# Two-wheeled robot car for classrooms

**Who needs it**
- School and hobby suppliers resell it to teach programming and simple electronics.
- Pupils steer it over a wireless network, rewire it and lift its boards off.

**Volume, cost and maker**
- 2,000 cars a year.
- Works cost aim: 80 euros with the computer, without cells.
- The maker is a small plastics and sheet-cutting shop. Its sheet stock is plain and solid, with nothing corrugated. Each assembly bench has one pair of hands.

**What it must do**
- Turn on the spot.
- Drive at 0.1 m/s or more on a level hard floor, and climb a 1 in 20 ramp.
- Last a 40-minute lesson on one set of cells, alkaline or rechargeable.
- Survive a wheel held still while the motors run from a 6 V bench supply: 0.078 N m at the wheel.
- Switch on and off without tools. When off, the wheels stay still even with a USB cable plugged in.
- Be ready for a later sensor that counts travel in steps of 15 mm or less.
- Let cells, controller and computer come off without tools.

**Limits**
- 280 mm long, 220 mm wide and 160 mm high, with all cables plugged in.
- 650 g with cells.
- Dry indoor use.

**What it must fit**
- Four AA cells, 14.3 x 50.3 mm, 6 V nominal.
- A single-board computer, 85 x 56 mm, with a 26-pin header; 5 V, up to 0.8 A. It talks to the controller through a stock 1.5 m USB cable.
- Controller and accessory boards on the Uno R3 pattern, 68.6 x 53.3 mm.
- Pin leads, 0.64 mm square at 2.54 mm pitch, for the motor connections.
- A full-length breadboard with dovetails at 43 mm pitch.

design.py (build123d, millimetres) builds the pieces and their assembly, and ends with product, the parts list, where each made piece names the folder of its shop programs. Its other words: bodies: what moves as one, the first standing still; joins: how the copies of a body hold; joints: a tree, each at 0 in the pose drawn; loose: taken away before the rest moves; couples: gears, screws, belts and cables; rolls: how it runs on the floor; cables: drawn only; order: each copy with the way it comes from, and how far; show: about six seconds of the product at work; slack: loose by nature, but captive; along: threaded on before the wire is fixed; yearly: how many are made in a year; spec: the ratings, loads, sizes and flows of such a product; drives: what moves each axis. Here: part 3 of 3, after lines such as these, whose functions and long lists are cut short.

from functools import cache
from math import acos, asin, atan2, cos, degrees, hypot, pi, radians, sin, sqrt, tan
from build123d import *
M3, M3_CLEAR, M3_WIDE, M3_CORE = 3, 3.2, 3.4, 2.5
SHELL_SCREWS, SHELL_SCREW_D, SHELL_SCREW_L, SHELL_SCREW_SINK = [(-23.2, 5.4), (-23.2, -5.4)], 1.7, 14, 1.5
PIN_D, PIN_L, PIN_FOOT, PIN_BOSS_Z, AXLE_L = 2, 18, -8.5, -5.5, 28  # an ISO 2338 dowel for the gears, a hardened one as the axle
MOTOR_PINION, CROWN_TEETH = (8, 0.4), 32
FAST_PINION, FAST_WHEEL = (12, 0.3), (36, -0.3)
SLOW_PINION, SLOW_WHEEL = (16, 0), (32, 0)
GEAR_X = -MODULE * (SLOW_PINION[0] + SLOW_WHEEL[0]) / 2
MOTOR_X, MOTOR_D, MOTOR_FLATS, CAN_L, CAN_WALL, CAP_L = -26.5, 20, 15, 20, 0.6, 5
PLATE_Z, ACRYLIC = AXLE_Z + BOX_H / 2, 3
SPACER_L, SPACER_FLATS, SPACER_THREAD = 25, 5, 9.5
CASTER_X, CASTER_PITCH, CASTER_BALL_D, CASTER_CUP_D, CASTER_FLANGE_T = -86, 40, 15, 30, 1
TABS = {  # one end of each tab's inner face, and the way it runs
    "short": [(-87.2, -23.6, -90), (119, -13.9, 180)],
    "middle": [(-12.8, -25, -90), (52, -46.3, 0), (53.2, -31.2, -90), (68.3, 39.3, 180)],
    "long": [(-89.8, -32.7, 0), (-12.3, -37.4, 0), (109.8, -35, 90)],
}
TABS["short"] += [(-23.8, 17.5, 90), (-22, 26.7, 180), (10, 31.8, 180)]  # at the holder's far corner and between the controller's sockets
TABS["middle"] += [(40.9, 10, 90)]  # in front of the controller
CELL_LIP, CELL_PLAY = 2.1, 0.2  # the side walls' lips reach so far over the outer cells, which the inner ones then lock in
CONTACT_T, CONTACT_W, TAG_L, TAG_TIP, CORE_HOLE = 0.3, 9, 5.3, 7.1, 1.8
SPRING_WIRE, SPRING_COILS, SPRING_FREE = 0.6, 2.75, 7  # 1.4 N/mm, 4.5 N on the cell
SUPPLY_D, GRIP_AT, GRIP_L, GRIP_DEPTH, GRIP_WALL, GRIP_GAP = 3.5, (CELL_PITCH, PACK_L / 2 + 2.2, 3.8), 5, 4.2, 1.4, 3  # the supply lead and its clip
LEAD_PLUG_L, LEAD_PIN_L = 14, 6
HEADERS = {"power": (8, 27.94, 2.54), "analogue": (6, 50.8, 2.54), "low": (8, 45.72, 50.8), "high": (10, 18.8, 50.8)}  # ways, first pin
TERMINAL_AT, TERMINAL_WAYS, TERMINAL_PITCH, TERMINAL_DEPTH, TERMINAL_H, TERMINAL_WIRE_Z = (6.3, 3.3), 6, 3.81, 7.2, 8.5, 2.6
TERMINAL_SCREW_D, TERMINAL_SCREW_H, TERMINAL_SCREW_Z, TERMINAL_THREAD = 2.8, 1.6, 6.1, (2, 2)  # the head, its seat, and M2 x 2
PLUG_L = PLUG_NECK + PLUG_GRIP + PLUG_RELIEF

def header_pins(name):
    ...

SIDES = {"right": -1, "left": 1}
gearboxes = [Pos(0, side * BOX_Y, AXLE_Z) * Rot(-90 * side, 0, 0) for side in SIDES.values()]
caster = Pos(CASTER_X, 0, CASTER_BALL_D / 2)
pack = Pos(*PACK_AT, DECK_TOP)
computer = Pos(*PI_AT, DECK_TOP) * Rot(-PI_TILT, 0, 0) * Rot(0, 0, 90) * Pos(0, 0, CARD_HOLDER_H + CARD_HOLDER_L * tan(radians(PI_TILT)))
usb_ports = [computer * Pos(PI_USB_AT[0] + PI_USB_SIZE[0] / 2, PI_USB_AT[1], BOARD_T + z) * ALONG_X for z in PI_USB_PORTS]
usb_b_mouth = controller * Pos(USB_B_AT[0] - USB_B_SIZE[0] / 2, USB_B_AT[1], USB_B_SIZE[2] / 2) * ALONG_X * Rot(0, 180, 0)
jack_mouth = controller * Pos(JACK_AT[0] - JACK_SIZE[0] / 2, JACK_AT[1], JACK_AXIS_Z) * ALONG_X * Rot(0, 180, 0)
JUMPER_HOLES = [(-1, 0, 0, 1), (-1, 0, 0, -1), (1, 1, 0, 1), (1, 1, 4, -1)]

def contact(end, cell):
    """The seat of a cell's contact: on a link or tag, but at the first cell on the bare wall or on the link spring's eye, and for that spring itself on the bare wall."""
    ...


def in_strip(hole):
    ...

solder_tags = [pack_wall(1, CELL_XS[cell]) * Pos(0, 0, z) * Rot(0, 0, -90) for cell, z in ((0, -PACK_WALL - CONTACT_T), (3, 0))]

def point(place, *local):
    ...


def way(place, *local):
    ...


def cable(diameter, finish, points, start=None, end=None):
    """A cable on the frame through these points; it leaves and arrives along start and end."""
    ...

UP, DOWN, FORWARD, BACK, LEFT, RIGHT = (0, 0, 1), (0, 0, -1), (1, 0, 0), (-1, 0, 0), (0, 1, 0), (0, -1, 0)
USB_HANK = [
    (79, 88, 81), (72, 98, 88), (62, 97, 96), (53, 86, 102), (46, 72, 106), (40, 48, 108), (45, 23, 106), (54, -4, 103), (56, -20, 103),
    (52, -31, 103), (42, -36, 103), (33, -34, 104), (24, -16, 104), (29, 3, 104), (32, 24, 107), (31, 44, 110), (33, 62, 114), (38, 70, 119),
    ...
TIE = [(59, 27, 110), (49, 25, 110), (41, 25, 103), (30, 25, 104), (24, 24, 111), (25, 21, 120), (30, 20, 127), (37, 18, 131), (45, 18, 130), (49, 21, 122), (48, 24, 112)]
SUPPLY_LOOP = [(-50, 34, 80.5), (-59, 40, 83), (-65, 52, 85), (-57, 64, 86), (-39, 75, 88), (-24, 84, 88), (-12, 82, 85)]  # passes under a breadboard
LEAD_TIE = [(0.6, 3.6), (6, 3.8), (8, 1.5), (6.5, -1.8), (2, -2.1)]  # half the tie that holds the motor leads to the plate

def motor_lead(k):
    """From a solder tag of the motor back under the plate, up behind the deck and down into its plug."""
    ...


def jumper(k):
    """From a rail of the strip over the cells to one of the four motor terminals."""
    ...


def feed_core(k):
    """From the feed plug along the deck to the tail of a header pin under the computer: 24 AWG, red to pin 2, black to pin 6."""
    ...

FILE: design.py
def cables():
    minus, plus = [point(tag, TAG_L, 0, 0) for tag in solder_tags]
    sheath = [point(pack * Pos(GRIP_AT), end * GRIP_L / 2, 0, 0) for end in (1, -1)]
    lead_tie = [(CASTER_X, y, PLATE_Z + z) for y, z in LEAD_TIE + [(-y, z) for y, z in reversed(LEAD_TIE)]]
    return [
        *[motor_lead(k) for k in range(4)],
        *[jumper(k) for k in range(4)],
        *[cable(0.6, "copper", [point(in_strip(hole), 0, 0, z) for z in (0, -LEAD_PIN_L / 2)]) for hole in JUMPER_HOLES],  # their bared ends
        cable(1.2, "black plastic", [minus, (-70, 28.5, 78), (-58, 28.5, 83.5), (-41, 29.5, 84), (-34.5, 29, 81.3), sheath[0]], end=BACK),
        cable(1.2, "red plastic", [plus, (-33.4, 26.8, 77.1), sheath[0]], LEFT, BACK),
        *[feed_core(k) for k in range(2)],
        cable(SUPPLY_D, "black rubber", [*sheath, *SUPPLY_LOOP, point(jack_mouth, 0, 0, PLUG_L)], end=way(jack_mouth, 0, 0, -1)),
        cable(1, "black plastic", lead_tie),
        cable(4.2, "white plastic", [point(usb_ports[0], 0, 0, PLUG_L), *USB_HANK, point(usb_b_mouth, 0, 0, PLUG_L)], way(usb_ports[0], 0, 0, 1), way(usb_b_mouth, 0, 0, -1)),
        cable(1.4, "white plastic", TIE),
    ]


# ---------------------------------------------------------------- product
def copies(name, *numbers):
    return [f"{name}-{n}" for n in numbers]


def made(name, material, finish, **more):
    return {name: {"folder": name.lower().replace(" ", "_"), "material": material, "finish": finish, **more}}


def bought(name, sold_as, material, finish, grams, **more):
    return {name: {"bought": sold_as, "material": material, "finish": finish, "grams": grams, **more}}


def terminal_thread(male, y, z, length):
    return {"male": male, "d": TERMINAL_THREAD[0], "pitch": 0.4, "from": [0, y, z], "to": [0, y, z - length]}


RED, YELLOW, WHITE, BLACK, KRAFT = "#c8141c plastic", "#f2d21b plastic", "#efeeea plastic", "#1c1c1e plastic", "#c08a45 card"
MOTOR = "size 130 brushed DC motor 6 V with knurled shaft, 0.19 A free, 1 A stalled"
COMPUTER = "Raspberry Pi Model B rev 2 single-board computer 5 V 0.7 A"
BRIDGE = "DRV8833PWP dual MOSFET bridge motor driver, HTSSOP-16, 1.5 A a channel"
CASTER, DONGLE, STACKING = "ball castor 15 mm, flange holes 40", "Wi-Pi USB wireless dongle 5 V", "stacking header strip 2.54 mm, 3 A"
TERMINAL = "screw terminal block 6-way 3.81 mm, 10 A"
CELL_SPRING = f"conical AA battery contact spring, nickel-plated wire {SPRING_WIRE}, free length {SPRING_FREE}, 4.5 N fitted"
SPACER_THREADS = [{"male": False, "d": M3, "pitch": 0.5, "from": [0, 0, z], "to": [0, 0, abs(z - SPACER_THREAD)]} for z in (0, SPACER_L)]
TAB_COPIES = [f"{size.title()} tab-{n}" for size, places in TABS.items() for n in range(1, len(places) + 1)]
CONNECTORS = ["USB socket-1", "Power jack-1", "Feed socket-1"]
SOCKETS = ["8-1", "6-1", "8-2", "10-1"]  # in the order of HEADERS
PIN_SOCKETS = [socket for socket, name in zip(SOCKETS, HEADERS) for _ in header_pins(name)]
STACKING_PINS = {socket: [f"Stacking pin-{n}" for n, its in enumerate(PIN_SOCKETS, 1) if its == socket] for socket in SOCKETS}
COMPUTER_PARTS = [f"Computer {part}-1" for part in ("board", "chips", "pins", "lands", "leads", "USB", "network", "HDMI", "power", "capacitor", "video")]
COMPUTER_PARTS += copies("Computer ribbon", 1, 2) + copies("Computer tantalum", 1, 2, 3)
RIVETED = {  # what each eyelet clamps to the holder
    "Eyelet-1": ["Link spring-1"], "Eyelet-2": ["Cell link-1"], "Eyelet-3": ["Cell link-2"], "Eyelet-4": ["Solder tag-2"],
    "Spring eyelet-1": ["Cell spring-1", "Solder tag-1"], "Spring eyelet-2": ["Cell spring-2", "Cell link-1"], "Spring eyelet-3": ["Cell spring-3", "Cell link-2"]}
STALL_TORQUE = 0.078  # N m: the gearmotor's at a full 6 V, which it sees only from an outside supply on the shield's terminals


def put(what, source=None, travel=None, **more):
    step = {"put": [what] if isinstance(what, str) else list(what), **more}
    return {**step, "from": list(source), "travel": travel} if source else step


def drive(name, n):
    """Bodies, joints, couples, joins and order of one gearmotor with its wheel."""
    side, box = SIDES[name], gearboxes[n - 1]
    outboard, inboard = (0, side, 0), (0, -side, 0)
    wheel, third, second, crown, rotor = [f"{name} {part}" for part in ("wheel", "third gear", "second gear", "crown gear", "rotor")]
    nuts = copies("Nut", 2 * n - 1, 2 * n)

    def of(piece):
        return f"{piece}-{n}"

    def hinge(body, x, axis):
        return {"name": body, "type": "hinge", "on": "frame", "moves": body, "at": point(box, x, 0, 0), "axis": axis}

    def couple(follows, leads, ratio, *between):
        return {"follows": follows, "drive": leads, "ratio": ratio, "between": [of(piece) for piece in between]}

    return {
        "bodies": {
            wheel: [of(piece) for piece in ("Rim", "Tyre", "Output gear", "Axle", "Inner stub", "Slotted disc")],
            third: [of("Third gear")], second: [of("Second gear")], crown: [of("Crown gear")], rotor: [of("Motor rotor"), of("Motor pinion")]},
        "joints": [hinge(wheel, 0, LEFT), hinge(third, GEAR_X, LEFT), hinge(second, 0, LEFT), hinge(crown, GEAR_X, LEFT), hinge(rotor, MOTOR_X, FORWARD)],
        "couples": [
            couple(third, wheel, -SLOW_WHEEL[0] / SLOW_PINION[0], "Third gear", "Output gear"),
            couple(second, third, -SLOW_WHEEL[0] / SLOW_PINION[0], "Second gear", "Third gear"),
            couple(crown, second, -FAST_WHEEL[0] / FAST_PINION[0], "Crown gear", "Second gear"),
            couple(rotor, crown, -side * CROWN_TEETH / MOTOR_PINION[0], "Motor pinion", "Crown gear")],
        # The bridge is pulsed at 65%, so the 5.6 V rail gives the motor 3.6 V: 45 rpm unloaded, and 0.096 N m for each ampere over 0.19.
        # Rated is 0.32 A, enough to roll and speed up at 0.5 m/s2; peak is the 0.45 A to which the controller limits each motor
        "drives": [{"joint": wheel, "by": [of("Motor can"), of("Motor rotor")], "rated": 0.012, "peak": 0.025, "speed": 270, "brake": False}],
        "joins": [[of(a), of(b), how] for a, b, how in (
            ("Motor pinion", "Motor rotor", "press"), ("Axle", "Inner stub", "press"), ("Axle", "Output gear", "press"),
            ("Slotted disc", "Inner stub", "press"), ("Rim", "Output gear", "press"),
            ("Tyre", "Rim", "snap"),  # its beads are stretched over the lips and grip their seats
            ("Motor strap", "Inner shell", "snap"), ("Motor strap", "Outer shell", "snap"))] + [[nut, of("Nut keeper"), "glue"] for nut in nuts],
        "order": [
            {"group": f"{name} motor", "steps": [put([of("Motor can"), of("Motor cap"), of("Motor rotor")]), put(of("Motor pinion"), FORWARD, 8)]},
            {"group": f"{name} idlers", "steps": [put(of("Gear pin")), put(of("Crown gear"), inboard, 12), put(of("Third gear"), outboard, 12)]},
            {"group": f"{name} gears", "steps": [  # the shaft is pressed together before any teeth meet; then each arm holds one of the two axes
                put(of("Inner stub")), *[put(of(piece), outboard, 30) for piece in ("Axle", "Second gear", "Output gear")], put(f"@{name} idlers", BACK, 12)]},
            {"group": f"{name} gearmotor", "steps": [
                put(of("Inner shell")), put(f"@{name} gears", outboard, 30), put(of("Outer shell"), outboard, 30), put(copies("Shell screw", 2 * n - 1, 2 * n), inboard, 20),
                put(f"@{name} motor", BACK, 25), put(of("Motor strap"), BACK, 35), put(of("Slotted disc"), inboard, 6)]},
            {"group": wheel, "steps": [put(of("Rim")), put(of("Tyre"), outboard, 30)]},
            {"group": f"{name} nuts", "steps": [put(of("Nut keeper")), put(nuts, outboard, 5)]},
            put(copies("Motor holder", 2 * n - 1, 2 * n), UP, 35), put(f"@{name} nuts", UP, 35),  # all three hang by their heads
            put(f"@{name} gearmotor", DOWN, 35),  # one arm holds it against the plate, the other drives the screws
            put(copies("Motor screw", 2 * n - 1, 2 * n), outboard, 32)],
    }


DRIVES = [drive(name, n) for n, name in enumerate(SIDES, 1)]


def of_drives(key):
    return [item for one in DRIVES for item in one[key]]


product = {
    "name": "Two-wheeled robot car",
    "yearly": 2000,
    "pieces": {
        **made("Plate", "acrylic", RED),
        **made("Motor holder", "acrylic", RED),
        **made("Slotted disc", "acrylic", RED),
        **made("Nut keeper", "acrylic", RED),
        **made("Inner shell", "ABS", YELLOW),
        **made("Outer shell", "ABS", YELLOW),
        **{k: v for name in ("Motor pinion", "Crown gear", "Second gear", "Third gear", "Output gear", "Inner stub") for k, v in made(name, "acetal (POM)", WHITE).items()},
        **made("Motor strap", "silicone", "clear"),
        **made("Rim", "ABS", YELLOW),
        **made("Tyre", "rubber NR", "black rubber"),
        **made("Deck", "card", "#b9782a card"),
        **{k: v for size in TABS for k, v in made(f"{size.title()} tab", "card", KRAFT).items()},
        **made("Cell holder", "ABS", BLACK),
        **made("Cell link", "brass C260", "nickel"),
        **made("Solder tag", "brass C260", "nickel"),
        **made("Slip", "card", "white card", flexible=True),
        **made("Strip body", "ABS", "#e4dcd8 plastic"),
        **made("Strip rail", "phosphor bronze", "nickel", flexible=True),
        **made("Strip backing", "foam", WHITE),
        **made("Strip riser", "acrylic", RED),
        **made("Controller board", "FR4", "#0b5fa5 plastic"),
        **made("Shield board", "FR4", "#0b5fa5 plastic"),
        "Motor screw": {"bought": "ISO7045 M3x30"},  # all M3 screws have a polyamide locking patch to DIN 267-28, drawn plain
        "Chassis screw": {"bought": "ISO7045 M3x10"},
        "Caster screw": {"bought": "ISO7045 M3x6"},
        "Nut": {"bought": "ISO4032 M3"},
        **bought("Spacer", f"hexagon spacer M3 x {SPACER_L}, female both ends", "brass", "brass", 3.2, threads=SPACER_THREADS),
        "Shell screw": {"bought": f"TAPPING {SHELL_SCREW_D}x{SHELL_SCREW_L}"},
        "Gear pin": {"bought": f"ISO2338 {PIN_D}x{PIN_L}"},
        **bought("Axle", f"hardened dowel pin DIN 6325 {PIN_D} x {AXLE_L}", "bearing steel 100Cr6", "steel", 0.7),
        "Cell": {"bought": "CELL AA", "finish": "black paint", "grams": 23},
        **bought("Cell spring", f"{CELL_SPRING}, with a rivet eye", "spring steel", "nickel", 0.25, flexible=True),
        **bought("Link spring", f"{CELL_SPRING}, with a link tail", "spring steel", "nickel", 0.3, flexible=True),
        **bought("Spring eyelet", "tubular rivet 3 x 3.5, nickel-plated", "brass", "nickel", 0.2, set=True),
        **bought("Eyelet", "tubular contact rivet 3 x 3, nickel-plated", "brass", "nickel", 0.2, set=True),
        **bought("Motor can", MOTOR, "steel", "zinc steel", 10),
        **bought("Motor cap", MOTOR, "PA6", BLACK, 1),
        **bought("Motor rotor", MOTOR, "steel", "steel", 6),
        **bought("Caster housing", CASTER, "steel", "zinc steel", 21),
        **bought("Caster ball", CASTER, "steel", "chrome", 14),
        **bought("Lead plug", "one-way 2.54 mm crimp plug 3 A", "PBT", BLACK, 0.2),

        **{k: v for ways in (6, 8, 10) for k, v in bought(f"Socket {ways}", f"socket strip 1 x {ways}, 2.54 mm, 3 A", "PBT", BLACK, ways / 10).items()},
        **{k: v for ways in (6, 8, 10) for k, v in bought(f"Stacking header {ways}", STACKING, "PBT", BLACK, ways / 20).items()},
        **bought("Stacking pin", STACKING, "brass", "brass", 0.04),
        **bought("Bridge chip", BRIDGE, "plastic", "#2c2a2a plastic", 0.05),
        **bought("Bridge slug", BRIDGE, "copper", "nickel", 0.02),
        **bought("USB socket", "USB type B socket", "steel", "nickel", 3.5),
        **bought("Power jack", "DC jack 5.5 x 2.1, 5 A", "PBT", BLACK, 1.5),
        **bought("Feed socket", "JST PH side-entry header, 2 ways, 2 A", "PA6", WHITE, 0.2),
        **bought("Terminal block", TERMINAL, "PA6", "#1a7fe0 plastic", 3.4, threads=[terminal_thread(False, k * TERMINAL_PITCH, TERMINAL_SCREW_Z, 3) for k in range(TERMINAL_WAYS)]),
        **bought("Terminal screw", TERMINAL, "steel", "zinc steel", 0.1, threads=[terminal_thread(True, 0, 0, TERMINAL_THREAD[1])]),
        **bought("Computer board", COMPUTER, "FR4", "#14602f paint", 16),
        **bought("Computer chips", COMPUTER, "plastic", BLACK, 7),
        **bought("Computer pins", COMPUTER, "brass", "brass", 0.5),
        **bought("Computer lands", COMPUTER, "brass", "brass", 0.05),
        **bought("Computer leads", COMPUTER, "brass", "nickel", 0.2),
        **bought("Computer USB", COMPUTER, "steel", "nickel", 5),
        **bought("Computer network", COMPUTER, "steel", "nickel", 6),
        **bought("Computer HDMI", COMPUTER, "steel", "nickel", 2),
        **bought("Computer power", COMPUTER, "steel", "nickel", 0.3),
        **bought("Computer capacitor", COMPUTER, "aluminium", "aluminium", 0.4),
        **bought("Computer video", COMPUTER, "plastic", "#d8c410 plastic", 3),
        **bought("Computer ribbon", COMPUTER, "plastic", WHITE, 0.5),
        **bought("Computer tantalum", COMPUTER, "plastic", "#d9942b plastic", 0.1),
        **bought("Memory card", "SD memory card 4 GB", "plastic", BLACK, 2),
        **bought("Dongle case", DONGLE, "ABS", "#dcdcf0 plastic", 2),
        **bought("Dongle frame", DONGLE, "ABS", BLACK, 3),
        **bought("USB A plug", "USB type A plug of the 1.5 m cable", "PVC", WHITE, 6),
        **bought("USB B plug", "USB type B plug of the 1.5 m cable", "PVC", WHITE, 6),
        **bought("Barrel plug", "DC plug 5.5 x 2.1 of the supply lead, 5 A", "PVC", BLACK, 4),
        **bought("Feed plug", "JST PH crimp plug of the computer's lead, 2 ways, 2 A", "PA6", WHITE, 0.2),
    },
    "bodies": {"frame": ["Plate-1"], **DRIVES[0]["bodies"], **DRIVES[1]["bodies"], "caster ball": ["Caster ball-1"], "slip": ["Slip-1"]},
    "joins": [
        *of_drives("joins"),
        *[[tab, "Deck-1", "glue"] for tab in TAB_COPIES],  # each foot is set in hot-melt glue, which fills the flutes' ends
        *[[rivet, other, "stake"] for rivet, clamped in RIVETED.items() for other in (*clamped, "Cell holder-1")],
        *[[cell, "Cell holder-1", "rests"] for cell in copies("Cell", 1, 2, 3, 4)],  # each is gripped end to end by its spring, and the outer ones lie under the lips
        ["Cell holder-1", "Deck-1", "rests"],  # holder, controller and computer lie between tabs on all four sides, and lift out
        ["Strip backing-1", "Strip body-1", "glue"],
        ["Strip backing-1", "Strip riser-1", "glue"],
        ["Strip riser-1", "Deck-1", "glue"],
        *[[f"Lead plug-{n}", f"Strip rail-{rail}", "clamp"] for n, rail in enumerate((2, 1, 3, 4), 1)],
        *[[part, "Controller board-1", "solder"] for part in CONNECTORS + [f"Socket {s}" for s in SOCKETS]],
        *[[part, "Shield board-1", "solder"] for part in ["Bridge chip-1", "Terminal block-1"] + [part for s in SOCKETS for part in (f"Stacking header {s}", *STACKING_PINS[s])]],
        *[[pin, f"Socket {s}", "press"] for s in SOCKETS for pin in STACKING_PINS[s]],  # held by the sockets' sprung contacts
        *[[part, "Deck-1", "rests"] for part in CONNECTORS[:2] + [f"Socket {s}" for s in SOCKETS]],  # the controller stands on their solder tails
        *[[part, "Computer board-1", "solder"] for part in COMPUTER_PARTS[1:]],
        ["Computer chips-1", "Deck-1", "rests"],  # the computer lies on its card holder and its sockets' pegs
        # Card, dongle and plugs are held by their sockets' springs, and pull out by hand
        ["Memory card-1", "Computer chips-1", "press"],
        ["Dongle frame-1", "Computer USB-1", "press"],
        ["USB A plug-1", "Computer USB-1", "press"],
        ["USB B plug-1", "USB socket-1", "press"],
        ["Barrel plug-1", "Power jack-1", "press"],
        ["Feed plug-1", "Feed socket-1", "press"],
    ],
    "joints": [
        *of_drives("joints"),
        {"name": "caster", "type": "ball", "on": "frame", "moves": "caster ball", "at": point(caster), "axis": LEFT, "slack": True},
        {"name": "slip", "type": "slide", "on": "frame", "moves": "slip", "at": point(contact(1, 3)), "axis": UP, "range": [0, 15], "loose": True},  # drawn out, it lets the spring push the last cell onto its contact
    ],
    "couples": of_drives("couples"),
    "drives": of_drives("drives"),
    "rolls": {"along": FORWARD, "wheels": [["right wheel", "Tyre-1"], ["left wheel", "Tyre-2"], ["caster.turn", "Caster ball-1"]]},  # the ball rolls every way
    # Pack, four AA cells, 6 V behind 0.82 ohm, which gives 1.3 A at 4.9 V running and 1.9 A at 4.5 V at a start: slip (the switch) - supply lead - jack of the controller -
    # 3 A resettable fuse - a FET that blocks a reversed pack - step-up converter, 5.6 V from 2 V or more. Its diode keeps every other supply from charging the cells.
    # Computer, 0.6 A as a rule and 0.8 A at most: 5.6 V - step-down converter, 5.2 V, 2 A - 1.1 A fuse - feed plug - header pins 2 and 6, which get 5.05 V or more.
    # Logic of controller and shield, 4.9 V, 0.1 A: 5.2 V - diode; with the slip in, USB - 0.5 A fuse - change-over FET. The USB socket never gives power.
    # Motors, 0.5 A running and 0.9 A at most, about two thirds of it from the rail: 5.6 V - FET switch - VIN pin - shield. A supervisor opens that switch when the pack is under 3.45 V, and tells the controller (D2):
    # so the slip stops the wheels whatever else is plugged in, and spent cells stop them before the computer fails.
    # Right motor: DRV8833 bridge A (D3, D9; current on A0), 1.5 A - terminals 3 and 4 - two jumpers - right half of the strip - red and black lead.
    # Left motor: DRV8833 bridge B (D11, D10; current on A1), 1.5 A - terminals 5 and 6 - two jumpers - left half of the strip - black and red lead.
    # One pin of each pair stays high and the other is pulsed, for 65% drive; which one it is sets the direction. The bridge brakes by shorting a motor; there is no other brake, and no encoder or stop button.
    "cables": cables(),
    "order": [  # leads are soldered before each gearmotor, the holder and the computer go on, and tied before the deck; cables have no steps of their own
        put("Plate-1"),
        *of_drives("order"),
        put(copies("Spacer", 5, 6), DOWN, 10), put(copies("Chassis screw", 5, 6), UP, 15),
        put(["Caster housing-1", "Caster ball-1"], DOWN, 15), put(copies("Caster screw", 1, 2), DOWN, 20),
        put(copies("Spacer", 1, 2, 3, 4), UP, 10), put(copies("Chassis screw", 1, 2, 3, 4), DOWN, 15),
        put("@right wheel", RIGHT, 25), put("@left wheel", LEFT, 25),
        put("Deck-1", UP, 15), put(copies("Chassis screw", 7, 8, 9, 10), UP, 15),
        *[put(tab, UP, 15) for tab in TAB_COPIES],
        {"group": "strip", "steps": [put("Strip body-1"), put(copies("Strip rail", 1, 2, 3, 4), DOWN, 10), put("Strip backing-1", DOWN, 5)]},
        put("Strip riser-1", UP, 15), put("@strip", UP, 15),
        {"group": "pack", "steps": [
            put("Cell holder-1"), put(["Cell link-1", "Cell link-2", "Solder tag-2"], UP, 15), put(["Solder tag-1", "Link spring-1"], LEFT, 6),
            put(copies("Eyelet", 1, 3), LEFT, 6), put(copies("Eyelet", 2, 4), RIGHT, 6),
            put(copies("Cell spring", 1, 2), RIGHT, 6), put(copies("Spring eyelet", 1, 2), LEFT, 6), put("Cell spring-3", LEFT, 6), put("Spring eyelet-3", RIGHT, 6)]},
        put("@pack", UP, 20),
        {"group": "controller", "steps": [put("Controller board-1"), put(CONNECTORS + [f"Socket {s}" for s in SOCKETS], UP, 10)]},
        {"group": "shield", "steps": [put("Shield board-1"), put(["Bridge chip-1", "Bridge slug-1"], UP, 5), put(["Terminal block-1", *copies("Terminal screw", *range(1, TERMINAL_WAYS + 1))], UP, 5), *[put([f"Stacking header {s}", *STACKING_PINS[s]], UP, 15) for s in SOCKETS]]},
        put("@controller", UP, 20), put("@shield", UP, 15),
        {"group": "computer", "steps": [put(COMPUTER_PARTS), put("Memory card-1", way(computer, -1, 0, 0), 20)]},
        put("@computer", UP, 25),
        put(["Dongle case-1", "Dongle frame-1"], way(computer, 1, 0, 0), 12), put("USB A plug-1", way(computer, 1, 0, 0), 12),
        put("Feed plug-1", LEFT, 12), put(["USB B plug-1", "Barrel plug-1"], LEFT, 12), put(copies("Lead plug", 1, 2, 3, 4), UP, 10),
        *[put(cell, UP, 20, path=[[way_in * (CELL_LIP + 0.2), 0, 2.9], [0, 0, 18]]) for cell, way_in in (("Cell-1", 1), ("Cell-4", -1))],  # in under the lips
        put(copies("Cell", 2, 3), UP, 20), put("Slip-1", UP, 15),
    ],
    "show": [
        {"move": {"slip": 15}, "seconds": 0.6},
        {"move": {"roll": 210}, "seconds": 2.4},
        {"move": {"roll": 0}, "seconds": 2.4},
        {"move": {"slip": 0}, "seconds": 0.6},  # a thumb holds the cell back for this
    ],
    "spec": {
        "grams": 560,  # an estimate, summed from the parts with their cables
        "volts": 6,
        "loads": [{"joint": one["joint"], "newton_metres": STALL_TORQUE} for one in of_drives("drives")],
    },
}
